A firm that rents out farm machinery needs an unmanned crop-spraying helicopter for small, wet or terraced fields where a tractor can't go. Customers fly it after a short course, so it will meet hard landings, tail-low touchdowns, rough transport and hurried cleaning. It works from the field's edge, without mains power, in dust, wet leaves and crop chemicals.

The operator must be able to start it without reaching under the rotor. If drive power fails in the air, it must still be able to descend under control. The firm's mechanics have hand tools and want the parts that break most often to come off quickly.

The firm wants tanks of modest size at first, on an aircraft rated for larger ones later. Its nozzles have M10 x 1 threads, and its chargers are for 12 V. This is a middle-priced machine: cost matters, but so do days lost to repair. Processes and suppliers are open.

| Need | Target or limit |
|---|---|
| Yearly volume | 150 |
| Rated spray load | 20 kg |
| Take-off mass at rated load | 40 kg at most |
| Spray liquid, first tanks | at least 13 L |
| Flight time, fully loaded | at least 15 min |
| Spray flow | at least 1.4 L/min at 2.4 bar |
| Treated width | at least 4 m |
| Length, main blades folded | 2.3 m at most |
| Height | 0.8 m at most |
| Rotor diameter, to stand in a 2.5 m bay | under 2.5 m |
| Level landing, 40 kg | 3 g without bending |
| Change of a main blade or an outer spray section | 15 min, hand tools |
| Electrical supply | 12 V |

---

**What 40 kg demands**

The limit leaves 40 − 20 − 1.1 kg of fuel = 18.9 kg for the dry aircraft. Hover at 40 kg sets the power, blade pull sets the head, and a 3 g landing sets the legs.

**1. A 2,230 mm rotor on petrol**

- The disc is 3.91 m², so ideal hover power is 392 N × √(392 / (2 × 1.225 × 3.91)) = 2.5 kW. I estimate 30 N m at 1,284 rpm, or 4.0 kW, for the real rotor.
- A 1.8 m rotor of equal efficiency needs 5.0 kW, more than the 4.3 kW that reaches the mast. A full 2.5 m rotor would touch the bay's walls; this one leaves 135 mm each side.
- Electric drive would draw about 5.5 kW. Fifteen minutes is 1.4 kWh, or 7.6 kg of battery at 180 Wh/kg, for every flight. Petrol for longer weighs 1.1 kg.
- I choose an 80 cm³ opposed two-stroke twin of 5.6 kW. Hover gives it no ram air, so a twelve-blade fan blows through a shroud and baffles between the fins.

**2. Liquid beside the mast**

One 15 L belly tank on a 300 × 300 mm footprint would be 167 mm deep. It would leave 61 mm under the 228 mm keel and take the exhausts' room. Two 7.5 L side tanks are centred 6 mm ahead of the mast instead. One HDPE moulding serves both sides, turned round. Both tanks stand on two 10 mm square bearers, which see 24 MPa at their outer screw holes and at most 39 MPa at the inner ones with 10 kg a side; a 3 g landing makes that 117 MPa, against a yield of 276.

**3. Seven-to-one between two plates**

- The crank stands upright, so the main drive needs no bevel gears.
- A single belt stage from 22 grooves would need 154, a 245 mm wheel where the tanks are 106 mm apart. I split the ratio: belt 22:46, then gears 17:57, giving 7.01:1.
- The pinion's tooth force is 12.3 N m / 12.75 mm = 965 N. Over a 16 mm face at module 1.5, with a form factor of 0.30, that is 134 MPa in 42CrMo4. Flank pressure governs: about 900 MPa with a piston engine's factor of 1.5, where quenched and tempered steel endures about 750. Both gears must therefore be nitrided. This steel pair runs in a closed oil case, away from dust; the lightly loaded tail pair stays open and dry.
- A centrifugal clutch leaves the rotor still at idle. A geared starter gives the crank 2.5 × 76/44 = 4.3 N m. It is worked by radio, and so is the main relay, as a main switch would lie under the rotor. The relay latches, and a standby receiver on the right plate works it. The receiver opens it only on a command of its own, held for 5 s, or when it wakes after at least 10 s without power, which a slowly draining capacitor tells it. So neither a lost signal nor a brief break in its supply can cut the power in flight, and a new pack goes in no sooner than 10 s after the old one is unplugged. The model's receiver has neither these timings nor the capacitor specified yet. For cleaning and repairs the battery is unplugged.
- A sprag freewheel in the large pulley lets the rotor overrun a dead engine. It is rated 30 N m against 12.3. The tail's gear is pinned to the mast, after the freewheel, so yaw control survives too.

**4. A frame that holds gear centres**

Two 3 mm 6061 plates, 80 mm apart, carry everything. A cast housing needs tooling that 150 a year hardly repays. The mast and countershaft share their lower block, but their upper bearings sit in two blocks, so the plates set their alignment. M4 screws in 4.5 mm holes could shift by more than the 0.08 mm backlash allowance. Shoulder screws in 5 mm holes, reamed through plate and block together, locate six pieces. The price is that these six and both plates are a matched set: a bent plate can't be replaced alone, so the firm must be asked whether to stock a spare set.

**5. Blade pull and a steady rotor**

- I estimate 8.5 kN of pull per blade. One 12 mm spindle joins both grips, so the pulls balance through it. Its M6 class 12.9 end screws see 8,500 / 20.1 = 423 MPa, yield at 1,080 and need a preload above the pull, still to be set; each M8 blade bolt, in double shear, sees 85 MPa.
- Blades are routed ash with a brass nose weight against flutter. Moulded carbon would be lighter but needs moulds. Bonded 7075 plates carry the root. If the wood alone took 8 kN at the outer bolt row, it would see 8,000 / (12 × 35.6) = 19 MPa.
- An M5 bolt drives the hub: 35 N m across 14.96 mm gives 119 MPa in shear.
- A bare head steadied only by electronics has fewer joints. I add a stabiliser bar, which resists a gust before the controller acts, and accept more levers to inspect.

**6. The tail, and landing on it**

- Peak rotor torque needs 35 / 1.33 = 26 N of side thrust. At the frame's rear boom block that gives 28 N m, or 32 MPa in the 35 × 1 mm tube even without its braces.
- A toothed belt, twisted a quarter turn inside the boom, replaces a long shaft and two bevel pairs.
- The tail disc starts about 9 mm behind the circle that the main blades' trailing corners sweep, and lies below it. With the skids' heels and the guard on the ground, its blades clear by about 20 mm. Whether guard and boom survive such a touchdown isn't shown; their bending must be worked out before release.
- Legs are 16 × 3 mm tube. With the centre of gravity 34 mm forward, a front leg takes 377 N at 3 g, 160 mm outside its clamp: 177 MPa.

**7. Even spray**

Seven nozzles span 2.0 m, inside the rotor. At 0.23 L/min each they pass 1.6 L/min. Each tank has its own 0.8 L/min pump, so both sides empty together as long as the pumps match. If one pump stops, a full tank left on one side rolls the aircraft with up to 8.7 N m. The controller therefore senses each pump's current, 1.5 A in use, and stops both when either is outside 0.75 to 2.25 A for 1 s. By then the tanks differ by 0.8 / 60 L, or 13 mL. The band is to be checked on the ground. A pump that turns but moves nothing, as behind a choked strainer, can stay inside it, as 0.8 L/min at 2.5 bar takes only 3.3 W of the pump's 18 W. The pressure shows it: one pump's flow through all seven nozzles needs only about 2.4 × (0.8 / 1.6)² = 0.6 bar. A pressure switch on the nozzle stem must therefore stop both pumps when it falls below 1.5 bar.

**Torque and force at each axis**

| Axis | Needs | Has |
|---|---|---|
| Main rotor | 30 N m, estimated | 32 rated, 35 peak |
| Tail rotor | 210 W ideal for 24 N | 640 W allowed (1 N m at 6,081 rpm) |
| Swashplate, three servos | to be measured | 222 N each at stall |
| Tail pitch | to be measured | 222 N in the pushrod at mid-throw and 268 N at full throw, at stall; it buckles near 700 N |
| Throttle | to be measured | 4 N m stall |

**Making**

- Plates and tray: laser-cut 6061.
- Bearing blocks, gear case, clamps: milled 6061.
- Main rotor hub, grips, levers, swashplate rings: milled or turned 7075.
- Shafts and steel gears: turned and hobbed 42CrMo4; the mast is ground and chromed where the swashplate slides.
- Tail gear on the mast: acetal. Its 105 N tooth force gives 20 MPa over a 12 mm face.
- Legs, skids, guard: bent 6061 tube; legs and skids are welded.
- Spray and fuel tanks: rotationally moulded HDPE, which suits this volume.
- Paddles and controller box: printed ASA.
- Bought: engine, starter, tuned pipes, servos, pumps, nozzles, belts, bearings, battery and electronics.

**Leads and hoses**

Power leads follow the right plate and the engine controller's lead the left. The starter has an 80 A slow fuse and a 120 A relay. Leads enter the controller box through sealing grommets. The electrical units outside it have no water rating yet; hurried cleaning demands one. Spray hoses near the exhaust headers are PTFE, the others polyurethane; the tees, arm elbows and nozzles have fluoroelastomer seals, which the tank elbows still need.

**Assembly and service**

1. Ream the frame set, number it and take it apart.
2. Weld the landing gear; add rails, pumps and nozzle stem.
3. Build gear train and engine as units and screw them to the left plate. Fit main belt, belt block, bearers and the throttle and tail servos, then the right plate. Set this frame on the landing gear and screw it to the rails.
4. Add the three swashplate servos, the swashplate and the head.
5. Fit boom and tail, thread the belt, close the left tail cheek and the take-off bracket, draw the boom aft to tension the belt, then clamp the boom and add the braces.
6. Add exhausts, fuel tank, battery and controller, then tanks, spray arms and blades.

A blade hangs on one bolt. An arm is held by two set screws and one feed hose, the tail guard by two bolts and the landing gear by eight clamp screws, though the exhausts, pressure hoses and spray arms must come off before it. The main belt comes out once the idler is slackened, the servo carrier slid up the mast and the belt's bearing block lifted; the tail belt, once the braces are undone, the boom is eased forward, and the take-off bracket below and the left tail cheek are off.

**Check against the brief**

| Target | Verdict |
|---|---|
| 150 a year | processes suit it; not costed |
| 20 kg load at 40 kg | missed: estimated dry mass is 21.6 kg, so 42.7 kg |
| 13 L | met: 15 L, at about 37.7 kg |
| 15 min | missed with 20 kg, where hover exceeds the rated torque; to be tested with the 15 L tanks full: about 25 min at 5.3 kW and 0.5 kg/kWh |
| 1.4 L/min | to be tested: 1.6 by ratings |
| 4 m width | to be tested |
| Length 2.3 m | met: 2.03 m; for rough transport the folded blades need a clamp on the boom, which the model lacks |
| Height 0.8 m | met: 0.66 m, about 0.71 m with the bar tipped |
| Rotor under 2.5 m | met: 2.23 m |
| 3 g landing | to be tested: leg at 177 MPa; the rail's 2 mm flange at 377 × 10 / (36 × 2² / 6) = 157 MPa if the load is centred on the leg's clamp, but 267 MPa at the clamp's outer edge, 3% below 6061's yield, so the flange must be thicker |
| 15 min changes | to be tested |
| 12 V | supply met by the 12 V pack; the firm must be asked whether its chargers suit lithium cells |
| Controlled descent without power | to be tested |
| Start from outside the rotor | to be tested from the field's edge with a cold engine: main relay, throttle and starter are all worked by radio, and the kill switch is left at run |

**Weak spots I accept or must work on**

- The dry aircraft is 2.7 kg over budget. Larger tanks must wait: 42.7 kg would need about 33 N m to hover, above the rated 32. Will the buyer take a rated load of 40 − 21.6 − 1.1 = 17.3 kg, less what a wider belt drive adds? If not, the dry aircraft must shed the difference. Either way, hover at 40 kg must be tested, as the estimated 30 N m is only 6% below the rated 32.
- The main belt is rated 6 kW for a 5.6 kW engine, and the pumps have no flow in reserve. If the belt tears low over a field, the aircraft drops, and a piston engine asks for about 1.5 times its power, or 8.4 kW, which this belt misses. A 25 mm belt in place of the 15 mm one carries 6 × 25 / 15 = 10 kW, but needs wider pulleys and longer shafts, with the upper bearing blocks, controls and head 10 mm higher. It would run 0.5 mm from the screw heads of the front hoop posts, so these and the servo leads over the plates must be laid out anew.
- The centre of gravity moves from 34 to about 52 mm ahead of the mast as the tanks empty. Aft cyclic must trim it, up to 37.7 × 9.81 × 0.034 = 12.6 N m with full tanks. Its reach is to be worked out; if it falls short, the battery must move aft.
- A 3 g landing on one skid puts about 354 MPa in the front leg, above 6061's yield of 276, and bends it. The rail's 2 mm flange, at 314 MPa or more, fails too. Both must change: 20 × 3 mm legs would see 202 MPa, and a 3 mm flange at most 237 MPa.
- Nothing charges the 10 Ah battery in flight. Pumps and ignition alone draw 4 A, so a day's work needs spare packs. A flat pack stops ignition and servos in the air, so the controller must block the starter below the charge that one tank of fuel needs, still to be measured. The pack also needs a gauge that tells the controller its charge.

**Not to be flown on this belt**

The model that follows still has the 15 mm belt, and neither a pressure switch on the nozzle stem nor a guard against a flat pack. All three hold up release, as do the gear teeth, legs, rails, standby receiver, water ratings and tail guard. So does the rated load, until hover at 40 kg has been tested and either the buyer takes the lower one or the dry aircraft has shed the difference.

design.py (build123d, millimetres) builds the pieces and their assembly, and ends with product, the parts list, where each made piece names the folder of its shop programs. Its other words: bodies: what moves as one, the first standing still; joins: how the copies of a body hold; joints: a tree, each at 0 in the pose drawn; stops: copies that meet at the end of a range; loops: pins that close a linkage; couples: gears, screws, belts and cables; cables: drawn only; order: each copy with the way it comes from, and how far; show: about six seconds of the product at work; yearly: how many are made in a year; spec: the ratings, loads, sizes and flows of such a product; drives: what moves each axis; tools: tool points with their payload; balances: it walks, flies, swims or balances; tolerances: datums, sizes and fits that matter, by piece. Part 1 of 4:

FILE: design.py
"""Unmanned crop-spraying helicopter: petrol twin, two-blade rotor with stabiliser bar, two side tanks, seven nozzles.

+x is the aircraft's right, +y its nose; the mast stands on the origin and the skids on z = 0.
"""
import functools
import math
from contextlib import contextmanager

from build123d import *


# ---- Frame
GAP, PLATE_T = 80, 3  # between the side plates
INSIDE, OUTSIDE = GAP / 2, GAP / 2 + PLATE_T
KEEL_Z, TOP_Z, NOSE_Y = 228, 486, 497
RAIL_W, RAIL_H, RAIL_T, RAIL_Y = 20, 15, 2, (-220, 238)
RAIL_BOLT_X = OUTSIDE + 12
RAIL_SPACERS = [(y, KEEL_Z + RAIL_H - 5) for y in (-165, 130)]
BRACE_FOOT, BAND_FOOT = (-205, 282), (375, 460)
NOSE_SPACERS = [(325, 495), (BAND_FOOT[0], 350)]
SPACER_D, BAR = 10, 10
TRAY_Z, TRAY_T, TRAY_BARS, TRAY_BOLT_X = 320, 2, (332, 484), 9
PAD, TANK_PAD, FUEL_PAD = (70, 20, 6), (40, 20, 10), (70, 12, 3)
SHOULDER_D, SHOULDER_L, PILOT_D = 5, 6, 4.5  # of the fitted M4 screws that locate the drive, and their holes before the frame is reamed
EDGE_BREAK = 0.3  # on long pieces that can't be tumbled

# ---- Landing gear
SKID_D, LEG_D, COPE = 16, 16, 3
GEAR_WALL, LEG_WALL = 2, 3
TRACK, SKID_Z, SKID_Y, SKID_R = 444, SKID_D / 2, (-298, 340), 39
LEG_YS, LEG_LEAN, LEG_R = (165, -200), 22, 48
LEG_TOP_Z, LEG_BOLT = KEEL_Z - 11, 13
LEG_KNEE_X = TRACK / 2 - (LEG_TOP_Z - SKID_Z) * math.tan(math.radians(LEG_LEAN))
LEG_FOOT_X = TRACK / 2 - COPE * math.tan(math.radians(LEG_LEAN))
LEG_PATH = [(-LEG_FOOT_X, 0, SKID_Z + COPE), (-LEG_KNEE_X, 0, LEG_TOP_Z), (LEG_KNEE_X, 0, LEG_TOP_Z), (LEG_FOOT_X, 0, SKID_Z + COPE)]

# ---- Drive: 9,000 rpm x 22/46 x 17/57 = 1,284 rpm at the mast, x 90/19 = 6,081 rpm at the tail
MAIN_MODULE, MAIN_TEETH, PINION_TEETH = 1.5, 57, 17
FINE_MODULE, TAIL_TEETH, TAKEOFF_TEETH, START_TEETH, STARTER_TEETH = 1, 90, 19, 76, 44
BACKLASH, PRESS, TIGHT = 0.08, 0.01, 0.02  # interference of ball bearings and of freewheels
BELT_PITCH, SMALL_GROOVES, LARGE_GROOVES, TAIL_GROOVES, BELT_T = 5, 22, 46, 16, 1.5  # HTD 5M
BELT_CENTRES, MAIN_BELT_L, TAIL_BELT_L = 142, 465, 2630
IDLER_D, IDLER_AT, IDLER_TRAVEL = 32, (-18.8, 140), 5  # its travel each way gives 3 of belt for fitting, and takes up 4
COUNTER_Y = MAIN_MODULE * (MAIN_TEETH + PINION_TEETH) / 2
TAKEOFF_Y = -FINE_MODULE * (TAIL_TEETH + TAKEOFF_TEETH) / 2
ENGINE_Y = COUNTER_Y + BELT_CENTRES
STARTER_OFFSET, STARTER_BOLT = FINE_MODULE * (START_TEETH + STARTER_TEETH) / 2, 13
BLOCK_T, LOWER_Z = 12, 364
UPPER_LUGS, BELT_LUGS, LOWER_LUGS = (-72, 25), (37, 125, 218), (-30, 25, 78)
TAKEOFF_FOOT, TAKEOFF_BOLTS = LOWER_Z - BLOCK_T, [(x, LOWER_LUGS[0]) for x in (-11, 11)]
MAST_D, MAIN_GEAR_Z, MAIN_HUB_L, TAIL_GEAR_Z, PULLEY_Z = 15, 418, 34, 394, 443
SLIDE_D, SLIDE_Z = 14.94, 500  # the mast's upper length, before 0.01 of hard chrome
FREEWHEEL, FREEWHEEL_Z = (17, 40, 12), 456  # CSK17PP
MAST_KEY, INNER_KEY, OUTER_KEY = (5, 5, 32), (5, 3, 14), (2, 2, 12)  # DIN 6885: width, height, length
MAST_KEYSEAT, COUNTER_KEYSEAT = (MAST_D, MAST_KEY, 3, MAIN_GEAR_Z + 1), (FREEWHEEL[0], INNER_KEY, 1.9, FREEWHEEL_Z - INNER_KEY[0] / 2)  # shaft, key, depth, lower end
GEAR_CASE_Z, GEAR_CASE_R, GEAR_CASE_WALL, GEAR_LUGS, GEAR_LUG_Z = (418.5, 446.5), (45.5, 17), 3, (-42, 42), 428
SEALS, SEAL_W = {"mast": (25, 32), "lower": (14, 22), "upper": (20, 28)}, 4  # shaft, seat
CASE_Z, CYLINDER_Z, ENGINE_PLATE_T, ENGINE_BOLTS = (262, 386), 335, 10, 40
FOOT_LUGS, HEAD_LUGS = (-37, 15, 67), (-68, 68)  # from the crank
START_Z, START_L, START_CLUTCH_L, FAN_Z, FAN_D, NOSE_D = 218, 28, 16, 398, 118, 15
KEYWAY, STARTER_KEYWAY = (5, 9.8), (2, 5)  # DIN 6885 for 15 and 8 mm shafts: width, and its floor from the axis
CLUTCH_Z, CLUTCH_D, CLUTCH_H, CLUTCH_GAP = 420, 55, 12, 0.2
SHROUD_BOLTS, DUCT_HALF = [(x, y) for x in (-14, 14) for y in (-68, 68)], (35.5, 38)
BAFFLE_T, BAFFLE_BOLTS, BAFFLE_BOLT_Z = 1, (-11, 11), 384
PORT_X, PORT_Y, PORT_BOLT, FLANGE_T = 80, ENGINE_Y + 42, 21, 4
HEADER_D, HEADER_WALL, HEADER_R = 22, 1.5, 44
PIPE_X, PIPE_Y, PIPE_Z, PIPE_D = 39, 110, 176, 50
CARB_Y, THROTTLE_SERVO_Y, THROTTLE_X, THROTTLE_R = ENGINE_Y - 57, 20, -28, 15

# ---- Controls
SERVO_CASE, SERVO_HOLES = (40, 20), [(x, y) for x in (-14, 34) for y in (-5, 5)]  # standard servo, holes 48 x 10
SERVO_LUG, HORN_Z, HORN_T, HORN_R = 2.5, 11, 5, 18
BALL_D, BALL_W, STAND_OFF, ROD_END, EYE_L = 7, 8, 2, 12, 13
LEVER_T, PIVOT_D, SIDE_PLAY = 6, 5, 0.1
HORN_BALL = HORN_Z + HORN_T + BALL_W / 2
SERVO_Z, SERVO_ANGLES, GUIDE_ANGLE, GUIDE_R = 506, (90, 210, 330), 300, 46
CARRIER_T, CARRIER_BOLT_R = 4, 22.5
SWASH_Z, SWASH_R, STAR_R, STAR_Z = 539, 40, 29, 10.5
WASHOUT_Z, WASHOUT_HALF, PHASE_PIN_X = SWASH_Z + STAR_Z + ROD_END + EYE_L, 14, 11.5
BAR_ARM, BAR_LINK_Y, MIX_IN, MIX_OUT, MIXER_Y = 33, 43, 12, 17, 22

# ---- Main rotor
ROTOR_D, HUB_Z, AZIMUTH, PITCH = 2230, 627, 9, 4.5
HUB_HALF, HUB_SIDE, HUB_DROP, HUB_TOP, HUB_BOLT_Z, MAST_TOP = 28, 13, 33, 19.5, -22, HUB_Z - 8
TEETER = 8  # the seesaw then lies on the hub's top edge
SPINDLE_D, SPINDLE_HALF, OUTER_BEARING, THRUST_SEAT, DAMPER_D = 12, 93, 71, (79, 84), 20
GRIP_D, GRIP_START, GRIP_FLAT, BLADE_BOLT_R, ARM_BOLTS = 35, 39, 16, 125, (52, 66)
FORK_D, FORK_START, FORK_GAP, FORK_H = 44, 90, 29, 40
CHORD, ROOT_T, ROOT_W, ROOT_L, ROOT_PLATE_T, ROOT_BUSH_D = 85, 16, 44, 80, 2, 12
ROOT_BOLTS = [(x, y) for x in (28, 49, 70) for y in (-10, 10)]  # through the ash and both plates
BALLAST, BALLAST_X, BALLAST_Y = (8, 4), (180, 970), -12.5
BAR_Z, BAR_D, BAR_HALF, BAR_THREAD, PADDLE_R, PADDLE = 27, 4, 290, 38, 260, (90, 55)

# ---- Tail
BOOM_D, BOOM_WALL, BOOM_Z, BOOM_FRONT = 35, 1, 395, -135
TAIL_Y = TAKEOFF_Y - (TAIL_BELT_L - TAIL_GROOVES * BELT_PITCH) / 2
BOOM_BLOCKS, BOOM_BLOCK_H, BOOM_CAP_H, BOOM_BOLT_X, BOOM_SCREW_Z, MOUNT_X, MOUNT_H = (-150, -250), 27, 21, 22, 8, 31, 20
BRACE_Y, GUARD_YS, CLAMP_DROP, CLAMP_HALF, PINCH = -769, (-943, -1220), 27, 9, (7, 23.5)
BRACE_D, BRACE_EYE, GUARD_D, GUARD_R, PUSHROD_D = 8, 18, 10, 30, 8
GUARD_PATH = [(0, GUARD_YS[0] + 10, BOOM_Z - CLAMP_DROP), (0, -1022, BOOM_Z - CLAMP_DROP), (0, -1133, 150), (0, -1206, 150), (0, GUARD_YS[1], 320), (0, GUARD_YS[1], BOOM_Z - 22.3)]
TAIL_D, TAIL_HUB_X, TAIL_BOLT_R, TAIL_CHORD, TAIL_ROOT_T, TAIL_ROOT_L, TAIL_PITCH = 403, 81, 45, 38, 5, 13, 5
CASE_HALF, CASE_H, CASE_Y, CHEEK_T = 21, 22, (20, 48), 6
CHEEK_BOLTS, CASE_STAY_Y, STAY_D = [(y, z) for y in (26, 42) for z in (-17, 17)], -24, 8
TAIL_GRIP_D, TAIL_GRIP_FLAT, TAIL_FORK, TAIL_BEARINGS, TAIL_SEAT, JOURNAL_END, TAIL_BUSH_D = 20, 9, 8.5, (9, 18), (22, 24), 28.5, 7
TAIL_ARM_R, TAIL_ARM = 15.5, 15  # station and offset of the pitch ball
YOKE_ARM = 13  # less than the ball's offset, so that the link leans less on its ball at full pitch
YOKE_X = TAIL_HUB_X - TAIL_ARM * math.sin(math.radians(TAIL_PITCH)) - math.sqrt((ROD_END + EYE_L) ** 2 - (TAIL_ARM * math.cos(math.radians(TAIL_PITCH)) - YOKE_ARM) ** 2)
YOKE_RISE, RING_HALF, SLIDER_TRAVEL, CRANK_Y, CRANK_ARM, TAIL_THROW = 14.5, 4.5, 5.5, 34, 64, 34
ROD_GUIDES, ROD_GUIDE_T = {"Front rod guide": -360, "Middle rod guide": -800, "Rear rod guide": -1105}, 8
RING_X = YOKE_X - YOKE_RISE

# ---- Tanks and spray gear
TANK_X, TANK_Z, TANK_Y, TANK_L, TANK_WALL = (OUTSIDE + TANK_PAD[2], 184), (KEEL_Z + RAIL_H + BAR, 482), 6, 300, 2.5
TANK_RADII, TANK_EDGE, TANK_BAND = (43, 48, 64, 43), 40, 4  # corners from inner foot round to inner shoulder
NECK_X, NECK_D, NECK_L, NECK_LEAN, OUTLET_X = 110, 30, 22, 25, 122
HOOP_W, HOOP_T, HOOP_OFFSET, HOOP_SCREWS, HOOP_SLOT, BEARER_HALF = 10, 1, 54, (70, 60), 5, 125  # its screws' x below and above
HOOP_YS, POST_Z = (TANK_Y - HOOP_OFFSET, TANK_Y + HOOP_OFFSET), TANK_Z[1] - BAR / 2
RAIL_BARS = [(y, KEEL_Z + RAIL_H - BAR / 2) for y in HOOP_YS]
FUEL_SIZE, FUEL_R, FUEL_WALL, FUEL_NECK_Y, BAND_T, BAND_W = (76, 117, 194), 16, 2, 12, 1.5, 20
FUEL_Y, FUEL_Z = NOSE_Y - FUEL_SIZE[1] / 2, TRAY_Z + TRAY_T + PAD[2]
PUMP_AT, PUMP_BOLTS, PUMP_PORT = (102, -55, 223), (-73, -127), 10
ARM_D, ARM_WALL, ARM_Y, ARM_RISE, ARM_LIFT, ARM_SPAN = 12, 1, 214, 7, 22, (-20, 867)
NOZZLE_STATIONS, NOZZLE_OFFSET = [154 + 332 * k for k in range(3)], 14
HOLDER_Z, STEM_Y, STEM_Z, STEM_PORTS, STEM_FLAT = (-23, 9), ARM_Y + NOZZLE_OFFSET, (112, KEEL_Z - PLATE_T), (137, 202), 16
STEM_BOLTS, STUD_L, PORT_L = (-10, 2), 10, 20
HOSE_D, HOSE_BORE, FITTING_H, FITTING_L, SOCKET = 8, 6, 11, 22, 10

# ---- Electrics
BOX_SIZE, BOX_WALL, LID_T, GASKET_T, GASKET_GAP, LID_STOP_D = (76, 128, 33), 2.5, 3, 1.5, 1, 6.4
BOX_Y, BOX_Z = sum(BOOM_BLOCKS) / 2, BOOM_Z + BOOM_BLOCK_H + MOUNT_H
BOARD, BOARD_HOLES, BOARD_Z, LID_HOLES = (66, 86, 1.6), (56, 76), 9, (66, 118)
BATTERY_SIZE, BATTERY_Y, STRAP_YS, STRAP_W, STRAP_T = (66, 118, 66), 404, (362, 446), 16, 1.5
SWITCH_AT, TIE_YS, TIE_Z, TIE_SPAN, INNER_TIE = (305, 478), (-38, 40), 459, 18, (-122, 371)
PLUGS = {  # keyed sockets on the board
    "supply": (11, 35), "servo supply": (-11, 35), "front servo": (-27, 26), "left servo": (-27, 13), "right servo": (-27, 0), "tail servo": (-27, -26),
    "throttle servo": (-27, -13), "left pump": (27, 26), "right pump": (27, 11), "relay": (27, -4), "engine": (27, -19), "receiver": (-14, -37), "antenna": (6, -37)}

X, Y, Z = Vector(1, 0, 0), Vector(0, 1, 0), Vector(0, 0, 1)
FRONT = Plane(origin=(0, 0, 0), x_dir=X, z_dir=-Y)  # sketch in x and z
PITCHES = {3: 0.5, 4: 0.7, 5: 0.8, 6: 1, 8: 1.25, 10: 1}
ALU, ALU_HARD, ALU_SHEET = "aluminium 6061-T6", "aluminium 7075-T6", "aluminium 5052-H32"
STEEL, STAINLESS, ACETAL, BRONZE = "alloy steel 42CrMo4", "stainless steel 304", "acetal (POM)", "phosphor bronze"  # 42CrMo4 is bought quenched and tempered
SILVER, BLACK, RED = "aluminium", "black anodised", "#5c1a22 anodised"


# ======================================================================== Features
def spot(at, z=Z, x=None):
    """The place whose origin is at, with its z and x as given."""
    return Plane(origin=at, z_dir=z, x_dir=x).location


def route(corners, radii, close=False):
    """A line through corners, each rounded with its radius."""
    points, ends, edges = [Vector(c) for c in corners], [], []
    for k, (p, r) in enumerate(zip(points, radii)):
        if not r:
            ends.append((p, None, p))
            continue
        a, b = (points[k - 1] - p).normalized(), (points[(k + 1) % len(points)] - p).normalized()
        half = math.radians(a.get_angle(b)) / 2
        ends.append((p + a * (r / math.tan(half)), p + (a + b).normalized() * (r / math.sin(half) - r), p + b * (r / math.tan(half))))
    for k, (start, middle, end) in enumerate(ends):
        if middle is not None:
            edges.append(Edge.make_three_point_arc(start, middle, end))
        following = ends[(k + 1) % len(ends)][0]
        if (close or k < len(ends) - 1) and (following - end).length > 1e-6:
            edges.append(Edge.make_line(end, following))
    return Wire(edges)


def outline(points, plane=Plane.XY):
    """A sketch through points (u, v) or (u, v, corner radius)."""
    return plane * Face(route([p[:2] for p in points], [p[2] if len(p) > 2 else 0 for p in points], close=True))


def oblong(u0, u1, v0, v1, r=0):
    return [(u0, v0, r), (u1, v0, r), (u1, v1, r), (u0, v1, r)]


def both_sides(points):
    """The right half of an outline, and its mirror image."""
    return [*points, *((-p[0], *p[1:]) for p in reversed(points))]


def slab(points, low, high, plane=Plane.XY, mode=Mode.ADD):
    """Extrudes an outline from low to high along the plane's normal."""
    extrude(outline(points, plane.offset(low)), high - low, dir=plane.z_dir, mode=mode)


def boss(d, at, way, length, mode=Mode.ADD):
    add(Solid.make_cylinder(d / 2, length, Plane(at, z_dir=way)), mode=mode)


def hole(d, at, way, depth):
    boss(d, at, way, depth, Mode.SUBTRACT)


def drilled(d, at, way, depth):
    """A blind hole that ends in the drill's point."""
    hole(d, at, way, depth)
    add(Solid.make_cone(d / 2, 0, 0.3 * d, Plane(Vector(at) + way * depth, z_dir=way)), mode=Mode.SUBTRACT)


def tapped(d, at, way, depth):
    """A blind thread, drilled three pitches deeper."""
    hole(d, at, way, depth)
    drilled(round(d - PITCHES[d], 1), at, way, depth + 3 * PITCHES[d])


def seat(d, at, way, depth):
    """A fitting bore with a 0.3 lead-in."""
    hole(d, at, way, depth)
    add(Solid.make_cone(d / 2 + 0.3, d / 2, 0.3, Plane(at, z_dir=way)), mode=Mode.SUBTRACT)


def spun(points, plane=Plane.XY, mode=Mode.ADD):
    """Revolves a half section of (diameter, height) or (diameter, height, radius) about the plane's normal."""
    section = outline([(p[0] / 2, *p[1:]) for p in points], Plane(plane.origin, x_dir=plane.x_dir, z_dir=-plane.y_dir))
    revolve(section, Axis(plane.origin, plane.z_dir), mode=mode)


def stepped(start, steps, plane=Plane.XY, edge=0.3):
    """A turned outside from height start through steps of (diameter, up to height), with its edges broken."""
    points, low = [(0, start)], start
    for k, (d, high) in enumerate(steps):
        before, after = steps[k - 1][0] if k else 0, steps[k + 1][0] if k + 1 < len(steps) else 0
        points += [(d - 2 * edge, low), (d, low + edge)] if edge and d > before + 2 * edge else [(d, low)]
        points += [(d, high - edge), (d - 2 * edge, high)] if edge and d > after + 2 * edge else [(d, high)]
        low = high
    spun([*points, (0, low)], plane)


def tube(line, d, wall=0):
    """Sweeps a tube or rod along a line."""
    with BuildSketch(Plane(line @ 0, z_dir=line % 0)) as section:
        Circle(d / 2)
        if wall:
            Circle(d / 2 - wall, mode=Mode.SUBTRACT)
    sweep(section.sketch, line)


def bent(corners, radius):
    return route(corners, [0, *[radius] * (len(corners) - 2), 0])


def polar(r, angle, z=0):
    return Vector(r * math.cos(math.radians(angle)), r * math.sin(math.radians(angle)), z)


def corners_of(w, l):
    return [(x * w / 2, y * l / 2) for x in (-1, 1) for y in (-1, 1)]


def toothed(module, teeth, low, high):
    """A disc with 20 degree involute teeth; one stands on +x."""
    pitch_r = module * teeth / 2
    base, root, tip = pitch_r * math.cos(math.radians(20)), pitch_r - 1.25 * module, pitch_r + module
    foot = max(base, root + 0.3 * module)
    involute = lambda r: math.degrees(math.tan(math.acos(base / r)) - math.acos(base / r))
    half = lambda r: 90 / teeth - math.degrees(BACKLASH / 2 / pitch_r) + involute(pitch_r) - involute(r)
    at_root, edges = half(foot) + math.degrees(0.2 * module / root), []
    for angle in (360 * k / teeth for k in range(teeth)):
        up, back = [[polar(r, angle + s * half(r), low) for r in (foot, pitch_r, tip)] for s in (-1, 1)]
        floor = [polar(root, angle + a, low) for a in (-at_root, at_root, 360 / teeth - at_root)]
        edges += [Edge.make_line(floor[0], up[0]), Edge.make_three_point_arc(*up), Edge.make_line(up[2], back[2]),
                  Edge.make_three_point_arc(*back[::-1]), Edge.make_line(back[0], floor[1]), Edge.make_line(*floor[1:])]
    extrude(Face(Wire(edges)), high - low, dir=Z)


def pulley_d(grooves):
    """Outside diameter of an HTD 5M pulley."""
    return round(grooves * BELT_PITCH / math.pi - 1.14, 2)


def cut_grooves(grooves, low, high):
    with BuildSketch(Plane.XY.offset(low)) as gaps:
        with PolarLocations(pulley_d(grooves) / 2 + 0.5, grooves):
            SlotOverall(5.3, 3.3)
    extrude(gaps.sketch, high - low, mode=Mode.SUBTRACT)


def keyseat(d, key, depth, low):
    """For a parallel key in a shaft of diameter d, on +x from height low."""
    slab(oblong(-key[0] / 2, key[0] / 2, low, low + key[2], key[0] / 2), d / 2 - depth, d, Plane.YZ, Mode.SUBTRACT)


# ======================================================================== Parts list
PIECES, SHAPES = {}, {}


def made(name, material, finish, **words):
    def register(function):
        PIECES[name] = {"folder": function.__name__[5:], "material": material, "finish": finish, **words}
        SHAPES[name] = functools.cache(function)
        return SHAPES[name]
    return register


def bought(name, sold_as, finish=None, **words):
    def register(function):
        PIECES[name] = {"bought": sold_as, **({"finish": finish} if finish else {}), **words}
        SHAPES[name] = function
        return function
    return register


def thread(d, at, way, length, male=False, pitch=None):
    return {"male": male, "d": d, "pitch": pitch or PITCHES[d], "from": list(Vector(at)), "to": list(Vector(at) + way * length)}


# ======================================================================== Frame and landing gear
GEAR_TRAIN_BOLTS = [*((y, TOP_Z - BLOCK_T / 2) for y in UPPER_LUGS), *((y, LOWER_Z + BLOCK_T / 2) for y in LOWER_LUGS), *((y, GEAR_LUG_Z) for y in GEAR_LUGS)]
ENGINE_PLATE_BOLTS = [*((ENGINE_Y + y, CASE_Z[0] - ENGINE_PLATE_T / 2) for y in FOOT_LUGS), *((ENGINE_Y + y, CASE_Z[1] + ENGINE_PLATE_T / 2) for y in HEAD_LUGS)]
BELT_BLOCK_BOLTS = [(y, TOP_Z - BLOCK_T / 2) for y in BELT_LUGS]
FITTED_BOLTS = GEAR_TRAIN_BOLTS + ENGINE_PLATE_BOLTS + BELT_BLOCK_BOLTS
# Both plates and these six are screwed together through their pilots, lined up on mandrels in the bearing seats and on a dummy crankcase.
# One screw at a time comes out, and its hole is reamed through plate and block, centred on the thread; the set is numbered and stays together.
FITTED_BLOCKS = ("Upper bearing block", "Lower bearing block", "Belt bearing block", "Gear case", "Engine foot plate", "Engine head plate")
FRAME_BOLTS = [*((y, TRAY_Z - BAR / 2) for y in TRAY_BARS), *((y, BOOM_Z + BOOM_SCREW_Z) for y in BOOM_BLOCKS), *NOSE_SPACERS]
BOOM_CAP_BOLTS = [(y, BOOM_Z - BOOM_SCREW_Z) for y in BOOM_BLOCKS]
TAIL_SERVO = spot((-OUTSIDE, -190, 430), -X, -Y)
THROTTLE_SERVO = spot((THROTTLE_X + HORN_BALL, THROTTLE_SERVO_Y, CYLINDER_Z), -X, -Y)
POST_L = INSIDE + THROTTLE_X + HORN_BALL - SERVO_LUG


@made("Side plate", ALU, SILVER)
def make_side_plate():
    edge = [(-215, KEEL_Z, 4), (RAIL_Y[1], KEEL_Z, 10), (285, 250, 20), (320, 305, 15), (NOSE_Y, 305, 6), (NOSE_Y, 328, 6), (450, 335, 20),
            (362, 505, 12), (298, 505, 12), (270, TOP_Z, 20), (-120, TOP_Z, 20), (-175, 466, 20), (-262, 466, 8), (-262, 368, 8),
            (-160, 368, 8), (-215, 325, 15)]
    windows = [  # engine, main gear and lightening windows behind the tanks
        [(ENGINE_Y - 64, 280, 12), (ENGINE_Y + 58, 280, 12), (ENGINE_Y + 58, 430, 12), (ENGINE_Y - 58, 430, 12)], oblong(-30, 30, 402, 456, 5), oblong(50, 250, 442, 466, 10),
        oblong(54, 118, 386, 428, 10), oblong(48, 122, 268, 352, 12), oblong(-100, 36, 268, 323, 12), oblong(-100, -30, 334, 356, 10),
        oblong(-128, -52, 386, 466, 12), [(-114, 354, 6), (-165, 345, 6), (-190, 312, 6), (-114, 312, 6)],
        [(-114, 298, 6), (-188, 298, 6), (-188, 262, 6), (-114, 262, 6)], [(390, 338, 6), (432, 338, 6), (390, 420, 6)], oblong(272, 355, 330, 362, 10)]
    servo = TAIL_SERVO.position
    with BuildPart() as plate:
        slab(edge, 0, PLATE_T)
        for y in HOOP_YS:  # for the tank bearers
            slab(oblong(y - BAR / 2 - 0.5, y + BAR / 2 + 0.5, TANK_Z[0] - BAR - 0.3, TANK_Z[0] + 0.5, 0.5), 0, PLATE_T, mode=Mode.SUBTRACT)
        for window in [*windows, oblong(servo.Y - 30.2, servo.Y + 10.2, servo.Z - 10.3, servo.Z + 10.3)]:
            slab(window, 0, PLATE_T, mode=Mode.SUBTRACT)
        with BuildSketch():
            with Locations(*FRAME_BOLTS, *BOOM_CAP_BOLTS, *RAIL_SPACERS, *RAIL_BARS, *((y, POST_Z) for y in HOOP_YS), BRACE_FOOT, BAND_FOOT, CLIP_AT):
                Circle(4.5 / 2)
            with Locations(*FITTED_BOLTS):  # reamed together with the blocks behind them
                Circle(SHOULDER_D / 2)
            with Locations(*[(s.position.Y - u, s.position.Z + v) for s in (TAIL_SERVO, THROTTLE_SERVO) for u, v in SERVO_HOLES]):
                Circle(3.4 / 2)
            with Locations(*[(y, TIE_Z + s * TIE_SPAN / 2) for y in TIE_YS for s in (-1, 1)], *[(INNER_TIE[0] + s * TIE_SPAN / 2, INNER_TIE[1]) for s in (-1, 1)]):
                Circle(3.4 / 2)
            with Locations(SWITCH_AT):
                Circle(6.2 / 2)
        extrude(amount=PLATE_T, mode=Mode.SUBTRACT)
    return plate.part


@made("Rail", ALU, SILVER)
def make_rail():
    """Angle outside the right plate, along its lower edge."""
    with BuildPart() as rail:
        slab([(0, 0), (RAIL_W, 0), (RAIL_W, RAIL_T), (RAIL_T, RAIL_T), (RAIL_T, RAIL_H), (0, RAIL_H)], -RAIL_Y[1], -RAIL_Y[0], FRONT)
        for y, z in RAIL_SPACERS + RAIL_BARS:
            hole(4.5, (0, y, z - KEEL_Z), X, RAIL_T)
        for y in [*(leg + s * LEG_BOLT for leg in LEG_YS for s in (-1, 1)), *PUMP_BOLTS, STEM_Y]:
            hole(4.5, (RAIL_BOLT_X - OUTSIDE, y, 0), Z, RAIL_T)
    return rail.part


@made("Left rail", ALU, SILVER)
def make_left_rail():
    return mirror(make_rail(), Plane.YZ)


@made("Frame spacer", ALU, SILVER)
def make_frame_spacer():
    with BuildPart() as spacer:
        stepped(-INSIDE, [(SPACER_D, INSIDE)])
        for s in (-1, 1):
            tapped(4, Z * s * INSIDE, Z * -s, 13)
    return spacer.part


@made("Cross bar", ALU, SILVER)
def make_cross_bar():
    with BuildPart() as bar:
        Box(GAP, BAR, BAR)
        for s in (-1, 1):
            tapped(4, X * s * INSIDE, X * -s, 13)
            hole(4, (s * TRAY_BOLT_X, 0, BAR / 2), -Z, BAR)
    return bar.part


@made("Tray", ALU, SILVER)
def make_tray():
    with BuildPart() as tray:
        slab(oblong(-INSIDE + 0.5, INSIDE - 0.5, TRAY_BARS[0] - 8, NOSE_Y, 4), 0, TRAY_T)
        for s in (-1, 1):
            for y in TRAY_BARS:
                hole(4.5, (s * TRAY_BOLT_X, y, 0), Z, TRAY_T)
            for y in STRAP_YS:  # slots for the battery straps
                slab(oblong(s * BATTERY_SIZE[0] / 2, s * (BATTERY_SIZE[0] / 2 + 3), y - 10, y + 10, 1), 0, TRAY_T, mode=Mode.SUBTRACT)
    return tray.part


def pad_outline(size):
    return oblong(-size[0] / 2, size[0] / 2, -size[1] / 2, size[1] / 2, 3)


def cushion(size):
    with BuildPart() as pad:
        slab(pad_outline(size), 0, size[2])
    return pad.part


@made("Pad", "rubber NBR", "black rubber")
def make_pad():
    """Under the fuel tank and over the battery"""
    return cushion(PAD)


@made("Tank pad", "rubber NBR", "black rubber")
def make_tank_pad():
    """Keeps a spray tank 4.5 off the gear case, which stands out past the tail gear and guards it"""
    return cushion(TANK_PAD)


@made("Fuel tank pad", "foam", "black rubber")
def make_fuel_tank_pad():
    """Closed-cell nitrile, squeezed to 2; it takes up the tank's moulding scatter and its swelling in petrol"""
    return cushion(FUEL_PAD)


SKID_PATH = [(0, SKID_Y[0], 0), (0, SKID_Y[1], 0), (0, SKID_Y[1], 2 * SKID_R), (0, LEG_YS[0] + COPE, 2 * SKID_R)]


@made("Skid", ALU, SILVER)
def make_skid():
    """The nose turns back in the plane of the legs and is coped to the front leg."""
    with BuildPart() as skid:
        tube(bent(SKID_PATH, SKID_R), SKID_D, GEAR_WALL)
        hole(LEG_D, (0, LEG_YS[0], 2 * SKID_R + SKID_D), -Z, 2 * SKID_D)
    return skid.part


@made("Leg frame", ALU, SILVER)
def make_leg_frame():
    with BuildPart() as legs:
        tube(bent(LEG_PATH, LEG_R), LEG_D, LEG_WALL)
        for s in (-1, 1):
            hole(SKID_D, (s * TRACK / 2, -LEG_D, SKID_Z), Y, 2 * LEG_D)
    return legs.part


@made("Leg saddle", ALU, SILVER)
def make_leg_saddle():
    with BuildPart() as saddle:
        slab(oblong(-18, 18, 0.5, KEEL_Z - LEG_TOP_Z), -7, 7)
        hole(LEG_D, Z * -7, Z, 14)
        for s in (-1, 1):
            hole(4, X * s * LEG_BOLT, Y, KEEL_Z - LEG_TOP_Z)
    return saddle.part


@made("Leg clamp", ALU, SILVER)
def make_leg_clamp():
    """Stands 1 short of its saddle, so that it squeezes."""
    with BuildPart() as clamp:
        slab(both_sides([(18, -11.5, 2), (18, -0.5)]), -7, 7)
        hole(LEG_D, Z * -7, Z, 14)
        for s in (-1, 1):
            hole(4.5, X * s * LEG_BOLT, -Y, 11.5)
    return clamp.part


@bought("Skid plug", "ribbed tube plug for 16 x 2 tube", "black rubber", material="TPE", grams=2)
def make_skid_plug():
    ribs = SKID_D - 2 * GEAR_WALL + 0.5
    with BuildPart() as plug:
        spun([(0, -10), (ribs - 1, -10), (ribs, -9), (ribs, 0), (SKID_D, 0), (SKID_D, 4, 3), (0, 4)])
    return plug.part


# ======================================================================== Engine, cooling, clutch and exhaust
ENGINE = "80 cm3 air-cooled opposed twin two-stroke petrol motor, 5.6 kW at 9000 rpm on tuned pipes, with carburettor and filter"
STARTER = "geared starter motor 12 V 350 W, 2.5 N m at 1300 rpm"
ENGINE_THREADS = [
    *(thread(5, (x, y, z), way, 12) for x, y in corners_of(ENGINE_BOLTS, ENGINE_BOLTS) for z, way in zip(CASE_Z, (Z, -Z))),
    *(thread(5, (x, PORT_Y - ENGINE_Y, CYLINDER_Z + z), -Y, 11) for x, z in corners_of(2 * PORT_X, 2 * PORT_BOLT))]


@bought("Engine", ENGINE, SILVER, material="aluminium A380", grams=2450, threads=ENGINE_THREADS)
def make_engine():
    carb, port = CARB_Y - ENGINE_Y, PORT_Y - ENGINE_Y
    with BuildPart() as engine:
        stepped(CASE_Z[0] - 6, [(30, CASE_Z[0]), (70, 280), (58, 296), (76, 370), (70, CASE_Z[1]), (30, CASE_Z[1] + 8)], edge=1)
        for s in (-1, 1):
            cylinder = Plane((0, 0, CYLINDER_Z), x_dir=Y, z_dir=X * s)
            stepped(20, [(50, 118), (22, 124)], cylinder, edge=2)
            for k in range(9):
                slab(oblong(-32, 32, -37, 37, 16), 50 + 8 * k, 52 + 8 * k, cylinder)
            slab(oblong(s * PORT_X - 15, s * PORT_X + 15, CYLINDER_Z - 28, CYLINDER_Z + 28, 8), -port, -10, FRONT)
            hole(HEADER_D - 2 * HEADER_WALL, (s * PORT_X, port, CYLINDER_Z), -Y, 24)
            boss(11, (s * 124, 0, CYLINDER_Z), X * s, 14)
        slab(oblong(-17, 17, CYLINDER_Z - 18, CYLINDER_Z + 18, 4), 30, 78, FRONT)
        stepped(78, [(48, 106)], Plane((0, 0, CYLINDER_Z), z_dir=-Y), edge=3)
        hole(6.1, (-17, carb, CYLINDER_Z), X, 30)
        hole(20.1, (0, 0, CASE_Z[0] - 6), Z, 140)
        for t in ENGINE_THREADS:
            run = Vector(t["to"]) - Vector(t["from"])
            hole(5, t["from"], run, run.length)
    return engine.part


@bought("Crankshaft", ENGINE, "steel", material=STEEL, grams=420, threads=[thread(5, Z * START_Z, Z, 12)])
def make_crankshaft():
    top = CLUTCH_Z + CLUTCH_H
    with BuildPart() as crank:
        stepped(START_Z, [(12, START_Z + START_L + 0.2), (14.5, START_Z + START_L + 2), (20, FAN_Z), (NOSE_D, top), (8, top + 6)])
        slab(oblong(5, KEYWAY[1] - 0.3, -KEYWAY[0] / 2, KEYWAY[0] / 2), FAN_Z + 3, top - 1)
        hole(5, Z * START_Z, Z, 12)
    return crank.part


@bought("Throttle spindle", ENGINE, "brass", material="brass C360", grams=12, threads=[thread(3, X * THROTTLE_R, -Z, 5)])
def make_throttle_spindle():
    with BuildPart() as spindle:
        slab(oblong(-5, THROTTLE_R + 5, -5, 5, 4.5), -5, 0)
        stepped(-36.9, [(6, -6.9), (9, -5)], edge=0)
        hole(3, X * THROTTLE_R, -Z, 5)
    return spindle.part


@bought("Plug cap", "screened resistor spark plug cap", "steel", material="rubber", grams=25)
def make_plug_cap():
    with BuildPart() as cap:
        spun([(10.6, 0), (17, 0), (17, 20, 4), (0, 20), (0, 14), (10.6, 14)])
    return cap.part


@bought("Starter", STARTER, "steel", material="steel C45", grams=390, threads=[thread(3, X * s * STARTER_BOLT, Z, 8) for s in (-1, 1)])
def make_starter():
    with BuildPart() as motor:
        stepped(-3, [(16, 0), (36, 30), (35, 86), (13, 90)], edge=1)
        hole(8.1, Z * -3, Z, 20)
        for s in (-1, 1):
            hole(3, X * s * STARTER_BOLT, Z, 8)
    return motor.part


@bought("Starter shaft", STARTER, "steel", material="steel C45", grams=18)
def make_starter_shaft():
    with BuildPart() as shaft:
        stepped(-30, [(8, 16.9)])
        slab(oblong(3, STARTER_KEYWAY[1] - 0.2, -STARTER_KEYWAY[0] / 2, STARTER_KEYWAY[0] / 2), -29, -17)
    return shaft.part


def lug_holes(lugs, z):
    """A reamed mouth for each fitted screw's shoulder, and its thread."""
    mouth = SHOULDER_L - PLATE_T + 1
    for s in (-1, 1):
        for y in lugs:
            hole(SHOULDER_D, (s * INSIDE, y, z), X * -s, mouth)
            tapped(4, (s * (INSIDE - mouth), y, z), X * -s, 8.5)


def engine_holes():
    seat(30.1, Z * ENGINE_PLATE_T, -Z, ENGINE_PLATE_T)
    for x, y in corners_of(ENGINE_BOLTS, ENGINE_BOLTS):
        hole(5.5, (x, y, 0), Z, ENGINE_PLATE_T)


@made("Engine foot plate", ALU, SILVER)
def make_engine_foot_plate():
    """Carries the crankcase and the starter"""
    with BuildPart() as plate:
        slab(oblong(-INSIDE, INSIDE, -44, 80, 4), 0, ENGINE_PLATE_T)
        engine_holes()
        seat(16.1, (0, STARTER_OFFSET, ENGINE_PLATE_T), -Z, ENGINE_PLATE_T)
        slab(oblong(-30, 30, 29, 44, 6), 0, ENGINE_PLATE_T, mode=Mode.SUBTRACT)
        for s in (-1, 1):
            hole(3.4, (s * STARTER_BOLT, STARTER_OFFSET, 0), Z, ENGINE_PLATE_T)
        lug_holes(FOOT_LUGS, ENGINE_PLATE_T / 2)
    return plate.part


@made("Engine head plate", ALU, SILVER)
def make_engine_head_plate():
    """Holds the crankcase's nose and is the floor of the fan duct"""
    with BuildPart() as plate:
        slab(oblong(-INSIDE, INSIDE, -74, 74, 4), 0, ENGINE_PLATE_T)
        engine_holes()
        for x, y in corners_of(ENGINE_BOLTS, ENGINE_BOLTS):
            hole(10.5, (x, y, ENGINE_PLATE_T), -Z, 4)
        for x, y in SHROUD_BOLTS:
            hole(3, (x, y, 0), Z, ENGINE_PLATE_T)
        for s in (-1, 1):
            slab(oblong(-34, 34, s * 45 - 16, s * 45 + 16, 6), 2.5, ENGINE_PLATE_T, mode=Mode.SUBTRACT)
        lug_holes(HEAD_LUGS, ENGINE_PLATE_T / 2)
    return plate.part


def keyed_bore(length):
    """Fits a 15 mm shaft and its DIN 6885 key, 5 x 5."""
    seat(NOSE_D, Z * length, -Z, length)
    slab(oblong(0, KEYWAY[1], -KEYWAY[0] / 2, KEYWAY[0] / 2), 0, length, mode=Mode.SUBTRACT)


@made("Fan", ALU, BLACK)
def make_fan():
    """Twelve radial blades on a keyed hub; they start outside the clutch bell, and their tips run at 56 m/s"""
    with BuildPart() as fan:
        boss(FAN_D + 2, (0, 0, 0), Z, 3)
        boss(28, (0, 0, 0), Z, CLUTCH_Z - FAN_Z)
        with BuildSketch():
            with PolarLocations(FAN_D / 2 - 11, 12):
                SlotOverall(22, 3)
        extrude(amount=CLUTCH_Z - FAN_Z)
        keyed_bore(CLUTCH_Z - FAN_Z)
    return fan.part


@made("Fan shroud", "PA6", "#c9ccd0 plastic")
def make_fan_shroud():
    """Takes air in round the clutch bell and turns it down over both cylinders; nylon bears their heat after a stop"""
    plan = lambda quarter: both_sides([*((x, -y, r) for x, y, r in quarter), *reversed(quarter)])
    with BuildPart() as shroud:
        slab(plan([(20, 73, 6), (55, DUCT_HALF[1], 20), (122, DUCT_HALF[1], 18)]), -20, 27)
        slab(oblong(-46, 46, -80, 80), -20, 0, mode=Mode.SUBTRACT)
        slab(plan([(119.5, DUCT_HALF[0], 15.5)]), -20, 25, mode=Mode.SUBTRACT)
        hole(FAN_D + 8, Z * -20, Z, 45)
        for x, y in SHROUD_BOLTS:
            hole(3.4, (x, y, 0), Z, 27)
        hole(90, Z * 25, Z, 2)
        for x, y in corners_of(2 * PORT_X, 2):
            for u in BAFFLE_BOLTS:
                hole(3.4, (x + u, y * DUCT_HALF[1], BAFFLE_BOLT_Z - CASE_Z[1] - ENGINE_PLATE_T), Y * -y, 3)
    return shroud.part


def baffle(notched):
    """Hangs from the shroud beside a cylinder, so that the air must pass between the fins"""
    bolts_at = BAFFLE_BOLT_Z - CYLINDER_Z
    with BuildPart() as sheet:
        slab(oblong(-30, 36, -24, bolts_at - 8.5, 3), 0, BAFFLE_T)
        slab(oblong(-18, 18, 0, bolts_at + 7, 3), 0, BAFFLE_T)
        if notched:  # round the exhaust port
            slab(oblong(-16, 16, -30, 29, 6), 0, BAFFLE_T, mode=Mode.SUBTRACT)
        for x in BAFFLE_BOLTS:
            hole(3.4, (x, bolts_at, 0), Z, BAFFLE_T)
    return sheet.part


@made("Rear baffle", ALU_SHEET, SILVER)
def make_rear_baffle():
    return baffle(notched=False)


@made("Front baffle", ALU_SHEET, SILVER)
def make_front_baffle():
    return baffle(notched=True)


SHOE_TIP, SHOE_R = 162, 14


@made("Clutch", STEEL, "steel")
def make_clutch():
    """Two leading shoes on springy necks: free at idle, they meet the liner near 3,000 rpm and hold 20 N m at 9,000"""
    rim = CLUTCH_D / 2 - CLUTCH_GAP
    window = [(*tuple(polar(r, angle))[:2], corner) for r, angle, corner in ((SHOE_R, 17, 0), (rim - 2.2, 17, 1.7), (rim - 2.2, 37, 1.7), (SHOE_R, 37, 0))]
    with BuildPart() as clutch:
        with BuildSketch():
            Circle(rim)
            for start in (0, 180):
                SlotArc(Edge.make_three_point_arc(*(polar(SHOE_R, start + a) for a in (23, 90, SHOE_TIP))), 3.6, mode=Mode.SUBTRACT)
                add(Rot(Z=start) * outline(window), mode=Mode.SUBTRACT)
                add(Rot(Z=start + SHOE_TIP) * outline(oblong(SHOE_R, CLUTCH_D, -1.75, 1.75)), mode=Mode.SUBTRACT)
        extrude(amount=CLUTCH_H)
        keyed_bore(CLUTCH_H)
        hole(3, Z * CLUTCH_H / 2, polar(1, SHOE_TIP), SHOE_R)
    return clutch.part


BELL_DEPTH, PIN_RISE = CLUTCH_H + 1, 4.5
BELL_ROOF = CLUTCH_Z + BELL_DEPTH


@made("Clutch bell", STEEL, "steel")
def make_clutch_bell():
    """Vented drum and its shaft in one"""
    with BuildPart() as bell:
        stepped(CLUTCH_Z, [(CLUTCH_D + 7, BELL_ROOF + 3), (22, PULLEY_Z), (12, TOP_Z - 8), (10, TOP_Z)])
        seat(CLUTCH_D + 3, Z * CLUTCH_Z, Z, BELL_DEPTH)
        seat(16 - PRESS, Z * BELL_ROOF, Z, 5)
        hole(13, Z * (BELL_ROOF + 5), Z, 1)
        for k in range(6):
            hole(8.5, polar(19, 30 + 60 * k, BELL_ROOF), Z, 3)
        hole(4, (-6, 0, PULLEY_Z + PIN_RISE), X, 12)
        tapped(5, Z * TOP_Z, -Z, 11)
    return bell.part


@made("Clutch liner", "phenolic laminate", "#7a5230 plastic")
def make_clutch_liner():
    with BuildPart() as liner:
        stepped(0, [(CLUTCH_D + 2.9, BELL_DEPTH)])
        hole(CLUTCH_D, (0, 0, 0), Z, BELL_DEPTH)
    return liner.part


START_FACE, STARTER_FACE = (START_L - 6, START_L), (8, 15)


@made("Starter gear", STEEL, "steel")
def make_starter_gear():
    """Runs on two ball bearings; the roller clutch between them passes torque only"""
    _, outer, width = BEARINGS["6801"]
    with BuildPart() as gear:
        stepped(0, [(26, START_FACE[0] + 1)])
        toothed(FINE_MODULE, START_TEETH, *START_FACE)
        hole(18 - TIGHT, (0, 0, 0), Z, START_L)
        seat(outer - PRESS, Z * START_L, -Z, width)
        seat(outer - PRESS, (0, 0, 0), Z, width)
        for k in range(6):
            hole(17, polar(23, 60 * k, START_L), -Z, START_L)
    return gear.part


@made("Starter pinion", STEEL, "steel")
def make_starter_pinion():
    """Keyed to the starter's shaft; a set screw keeps it at its height"""
    with BuildPart() as gear:
        stepped(0, [(18, 9)])
        toothed(FINE_MODULE, STARTER_TEETH, *STARTER_FACE)
        seat(8, Z * 15, -Z, 15)
        slab(oblong(0, STARTER_KEYWAY[1], -STARTER_KEYWAY[0] / 2, STARTER_KEYWAY[0] / 2), 0, 15, mode=Mode.SUBTRACT)
        hole(4, Z * 4, Y, 9)
    return gear.part


def header_path(side):
    return [(side * PORT_X, PORT_Y, CYLINDER_Z), (side * PORT_X, 378, CYLINDER_Z), (side * PIPE_X, 210, PIPE_Z), (side * PIPE_X, PIPE_Y + 1, PIPE_Z)]


@made("Header", STAINLESS, "stainless steel")
def make_header():
    with BuildPart() as header:
        tube(bent(header_path(1), HEADER_R), HEADER_D, HEADER_WALL)
    return header.part


@made("Left header", STAINLESS, "stainless steel")
def make_left_header():
    return mirror(make_header(), Plane.YZ)


@made("Header flange", STAINLESS, "stainless steel")
def make_header_flange():
    with BuildPart() as flange:
        slab(both_sides([(7, -28, 6), (19, 0, 16), (7, 28, 6)]), 0, FLANGE_T)
        hole(HEADER_D + 0.2, (0, 0, 0), Z, FLANGE_T)
        for s in (-1, 1):
            hole(5.5, Y * s * PORT_BOLT, Z, FLANGE_T)
    return flange.part


@bought("Tuned pipe", "aluminium tuned silencer pipe for a 40 cm3 cylinder, 50 x 565", SILVER, material=ALU, grams=190)
def make_tuned_pipe():
    shape = [(HEADER_D, 0), (HEADER_D, 45), (PIPE_D, 255), (PIPE_D, 420), (15, 535), (15, 565)]
    with BuildPart() as pipe:
        spun([*shape, *((d - 2, z) for d, z in reversed(shape))])
    return pipe.part


@bought("Pipe coupler", "PTFE exhaust coupler 22 mm with two spring clips", "white plastic", material="PTFE", grams=28)
def make_pipe_coupler():
    with BuildPart() as coupler:
        stepped(-24, [(27, -20), (29, -10), (27, 10), (29, 20), (27, 24)])
        hole(HEADER_D, Z * -24, Z, 48)
    return coupler.part


CLIP_AT = (-152, KEEL_Z + 23)


@bought("Pipe clip", "stainless band clip 50 mm with hanger tail", "#55585c steel", material=STAINLESS, grams=18)
def make_pipe_clip():
    rise = CLIP_AT[1] - PIPE_Z
    with BuildPart() as clip:
        boss(PIPE_D + 1.6, Z * -5, Z, 10)
        slab(oblong(-1, 1, 0, rise + 6), -5, 5)
        hole(PIPE_D, Z * -5, Z, 10)
        hole(4.5, (-1, rise, 0), X, 2)
    return clip.part


# ======================================================================== Reduction
BEARINGS = {"6002": (15, 32, 9), "6000": (10, 26, 8), "608": (8, 22, 7), "688": (8, 16, 5), "684": (4, 9, 4), "6001": (12, 28, 8),
            "6801": (12, 21, 5), "6700": (10, 15, 4), "6806": (30, 42, 7), "MR126": (6, 12, 4)}
SHAFTS = [(TAKEOFF_Y, "608"), (0, "6002"), (COUNTER_Y, "6000"), (ENGINE_Y, "6000")]


def bearing_seats(shafts):
    """They open to z = BLOCK_T."""
    for y, size in shafts:
        _, outer, width = BEARINGS[size]
        seat(outer - PRESS, (0, y, BLOCK_T), -Z, width)
        hole(outer - 4, (0, y, 0), Z, BLOCK_T)


def bearing_block(lugs, shafts, wide=None):
    """A spine with lugs to both side plates; wide gives the front edge of a broader lug on the left."""
    def side(s, fronts):
        spans = [(y - 6, fronts.get(y, y + 6)) for y in lugs]
        return [p for rear, front in spans for p in ((s * 24, rear, 5.5), (s * INSIDE, rear), (s * INSIDE, front), (s * 24, front, 5.5))][1:-1]
    slab([*side(1, {}), *reversed(side(-1, wide or {}))], 0, BLOCK_T)
    bearing_seats(shafts)
    lug_holes(lugs, BLOCK_T / 2)


@made("Upper bearing block", ALU, SILVER)
def make_upper_bearing_block():
    with BuildPart() as block:
        bearing_block(UPPER_LUGS, SHAFTS[:2])
        for angle in SERVO_ANGLES:
            hole(4, polar(CARRIER_BOLT_R, angle), Z, BLOCK_T)
    return block.part


@made("Belt bearing block", ALU, SILVER)
def make_belt_bearing_block():
    """Lifts off for a new main belt, once the idler is slackened and the servo carrier slid up the mast."""
    x, y = IDLER_AT
    reach = IDLER_TRAVEL + 5.2
    with BuildPart() as block:
        bearing_block(BELT_LUGS, SHAFTS[2:], {BELT_LUGS[1]: y + 12})
        slab(oblong(x - reach, x + reach, y - 5.2, y + 5.2, 5.2), 0, BLOCK_T, mode=Mode.SUBTRACT)
        for window in (oblong(-17, 17, 74, 120, 6), oblong(-17, 17, 153, 179, 6), oblong(0, 17, 128, 147, 6)):
            slab(window, 0, BLOCK_T, mode=Mode.SUBTRACT)
    return block.part


@made("Lower bearing block", ALU, SILVER)
def make_lower_bearing_block():
    with BuildPart() as block:
        bearing_block(LOWER_LUGS, SHAFTS[1:3])
        for x, y in TAKEOFF_BOLTS:
            hole(4, (x, y, 0), Z, BLOCK_T)
    return block.part


@made("Takeoff bracket", ALU, SILVER)
def make_takeoff_bracket():
    """Comes off from below for a new tail belt."""
    with BuildPart() as bracket:
        slab(oblong(-17, 17, TAKEOFF_Y - 16, LOWER_LUGS[0] + 8, 5), 0, BLOCK_T)
        bearing_seats(SHAFTS[:1])
        for x, y in TAKEOFF_BOLTS:
            hole(4.2, (x, y, 0), Z, BLOCK_T)
    return bracket.part


@made("Engine pulley", ALU_HARD, SILVER)
def make_engine_pulley():
    with BuildPart() as pulley:
        stepped(0, [(24, 9), (40, 11), (pulley_d(SMALL_GROOVES), 27)])
        cut_grooves(SMALL_GROOVES, 11, 27)
        seat(12, (0, 0, 0), Z, 27)
        hole(4, (-12, 0, PIN_RISE), X, 24)
    return pulley.part


FREEWHEEL_TOP = FREEWHEEL_Z + FREEWHEEL[2]
PULLEY_KEYWAY = (OUTER_KEY[0], FREEWHEEL[1] / 2 + 1.1)


@made("Counter pulley", ALU_HARD, SILVER)
def make_counter_pulley():
    """Pressed and keyed on the freewheel. Its flange is above the belt, the engine pulley's below."""
    with BuildPart() as pulley:
        stepped(11, [(pulley_d(LARGE_GROOVES), 27), (77, 29)])
        cut_grooves(LARGE_GROOVES, 11, 27)
        seat(FREEWHEEL[1] - TIGHT, Z * 11, Z, FREEWHEEL_TOP - PULLEY_Z - 11)
        hole(FREEWHEEL[1] - 4, Z * 11, Z, 18)
        slab(oblong(0, PULLEY_KEYWAY[1], -PULLEY_KEYWAY[0] / 2, PULLEY_KEYWAY[0] / 2), 11, 29, mode=Mode.SUBTRACT)
        for k in range(10):
            hole(7, polar(27.5, 18 + 36 * k, 11), Z, 18)
    return pulley.part


IDLER_Z = PULLEY_Z + 12


@made("Idler roller", ALU_HARD, SILVER)
def make_idler_roller():
    """Runs on the back of the main belt's slack side."""
    _, outer, width = BEARINGS["608"]
    with BuildPart() as roller:
        stepped(-1.5, [(IDLER_D, 2 * width + 1.5)])
        seat(outer - PRESS, Z * -1.5, Z, 2 * width + 1.5)
        Hole(outer / 2 - 2)
    return roller.part


@made("Idler stud", STEEL, "steel")
def make_idler_stud():
    """Pushed along the block's slot until the belt has 200 N a span, and clamped there."""
    shoulder, flange = IDLER_Z + 2 * BEARINGS["608"][2], TOP_Z - BLOCK_T
    with BuildPart() as stud:
        stepped(IDLER_Z + 0.2, [(8, shoulder), (12, flange - 2.5), (19, flange), (10, TOP_Z - 1)])
        tapped(6, Z * (TOP_Z - 1), -Z, 10)
        tapped(4, Z * (IDLER_Z + 0.2), Z, 10.5)
    return stud.part


def belt_runs(grow):
    """The ends of the main belt's three straight runs, grow outside its toothed face."""
    wheels = [(Vector(0, COUNTER_Y), pulley_d(LARGE_GROOVES) / 2 + grow), (Vector(0, ENGINE_Y), pulley_d(SMALL_GROOVES) / 2 + grow), (Vector(IDLER_AT), grow - BELT_T - IDLER_D / 2)]
    for (a, first), (b, second) in zip(wheels, wheels[1:] + wheels[:1]):
        outward = (b - a).normalized().rotate(Axis.Z, -math.degrees(math.acos((first - second) / (b - a).length)))
        yield a + outward * first, b + outward * second

@bought("Main belt", f"high-power toothed belt HTD {MAIN_BELT_L}-5M-15, 6 kW on 22 teeth at 9000 rpm", "black rubber", material="rubber CR", grams=29)
def make_main_belt():
    with BuildPart() as belt:
        for grow, mode in ((BELT_T, Mode.ADD), (0, Mode.SUBTRACT)):
            runs = list(belt_runs(grow))
            with BuildSketch():
                with BuildLine():
                    for (start, end), (following, _) in zip(runs, runs[1:] + runs[:1]):
                        Line(start, end), TangentArc(end, following, tangent=end - start)
                make_face()
            extrude(amount=15, dir=Z, mode=mode)
    return belt.part


PINION_Z, TAKEOFF_Z = (MAIN_GEAR_Z + 7, MAIN_GEAR_Z + 25), (TAIL_GEAR_Z + 10.5, TAIL_GEAR_Z + 23.5)
TAIL_PIN_Z = -12


@made("Countershaft", STEEL, "steel")
def make_countershaft():
    with BuildPart() as shaft:
        stepped(LOWER_Z, [(10, LOWER_Z + 8), (SEALS["lower"][0], PINION_Z[0] + 1), (SEALS["upper"][0], FREEWHEEL_Z), (FREEWHEEL[0], FREEWHEEL_TOP - 0.2), (10, TOP_Z)])
        toothed(MAIN_MODULE, PINION_TEETH, *PINION_Z)
        keyseat(*COUNTER_KEYSEAT)
        tapped(5, Z * TOP_Z, -Z, 11)
        tapped(5, Z * LOWER_Z, Z, 11)
    return shaft.part


@made("Takeoff shaft", STEEL, "steel")
def make_takeoff_shaft():
    with BuildPart() as shaft:
        stepped(TAKEOFF_FOOT, [(8, TAKEOFF_FOOT + 7), (10, TOP_Z - 7), (8, TOP_Z)])
        toothed(FINE_MODULE, TAKEOFF_TEETH, *TAKEOFF_Z)
        hole(3, (-5, 0, BOOM_Z + TAIL_PIN_Z), X, 10)
        tapped(4, Z * TOP_Z, -Z, 11)
        tapped(4, Z * TAKEOFF_FOOT, Z, 11)
    return shaft.part


MAIN_FACE = (8, 24)


@made("Main gear", STEEL, "steel")
def make_main_gear():
    """Keyed to the mast; the case's seals run on its hub."""
    with BuildPart() as gear:
        stepped(0, [(SEALS["mast"][0], MAIN_HUB_L)])
        toothed(MAIN_MODULE, MAIN_TEETH, *MAIN_FACE)
        keyed_bore(MAIN_HUB_L)
        for k in range(6):
            hole(21, polar(25, 30 + 60 * k, 0), Z, MAIN_HUB_L)
    return gear.part


GEAR_LID_BOLTS, BREATHER_AT = [*corners_of(64, 82), (0, COUNTER_Y + GEAR_CASE_R[1] + 4.5)], polar(23, 180)  # the breather stands near the mast, inside the ring of flung oil


def gear_case_plan():
    """Round both wheels, with four lugs to the side plates and a nose."""
    rim, lug = GEAR_CASE_R[0] + GEAR_CASE_WALL, GEAR_LUGS[1]
    with BuildSketch(mode=Mode.PRIVATE) as plan:
        Circle(rim)
        add(outline(both_sides([(INSIDE, -lug - 5), (INSIDE, lug + 5), (20, lug + 5, 4.2), (20, COUNTER_Y + 9, 18), (3, GEAR_LID_BOLTS[-1][1] + 4.5, 4)])))
        fillet([v for v in plan.vertices() if abs(Vector(v).length - rim) < 0.01 and abs(v.Y) > 1], 12)
    return plan.sketch


def gear_room(grow):
    with BuildSketch(mode=Mode.PRIVATE) as room:
        Circle(GEAR_CASE_R[0] + grow)
        with Locations((0, COUNTER_Y)):
            Circle(GEAR_CASE_R[1] + grow)
        fillet([v for v in room.vertices() if 1 < v.Y < COUNTER_Y - 1], 4.2 - grow)
    return room.sketch


def seal_seat(kind, y, z, way, through):
    shaft, outside = SEALS[kind]
    seat(outside, (0, y, z), way, SEAL_W)
    hole(shaft + 1, (0, y, z), way, through)


@made("Gear case", ALU, SILVER)
def make_gear_case():
    """Oil bath of the main gear and its pinion: 40 mL of SAE 90 reach the teeth."""
    (low, high), floor = GEAR_CASE_Z, GEAR_CASE_Z[0] + SEAL_W + 1
    with BuildPart() as case:
        extrude(Pos(Z=low) * gear_case_plan(), high - low)
        extrude(Pos(Z=floor) * gear_room(0), high - floor, mode=Mode.SUBTRACT)
        spun(oblong(37, 84, low + 2, floor), mode=Mode.SUBTRACT)
        for kind, y in (("mast", 0), ("lower", COUNTER_Y)):
            seal_seat(kind, y, floor, -Z, floor - low)
        for x, y in GEAR_LID_BOLTS:
            tapped(3, (x, y, high), -Z, 8.5)
        lug_holes(GEAR_LUGS, GEAR_LUG_Z)
    return case.part
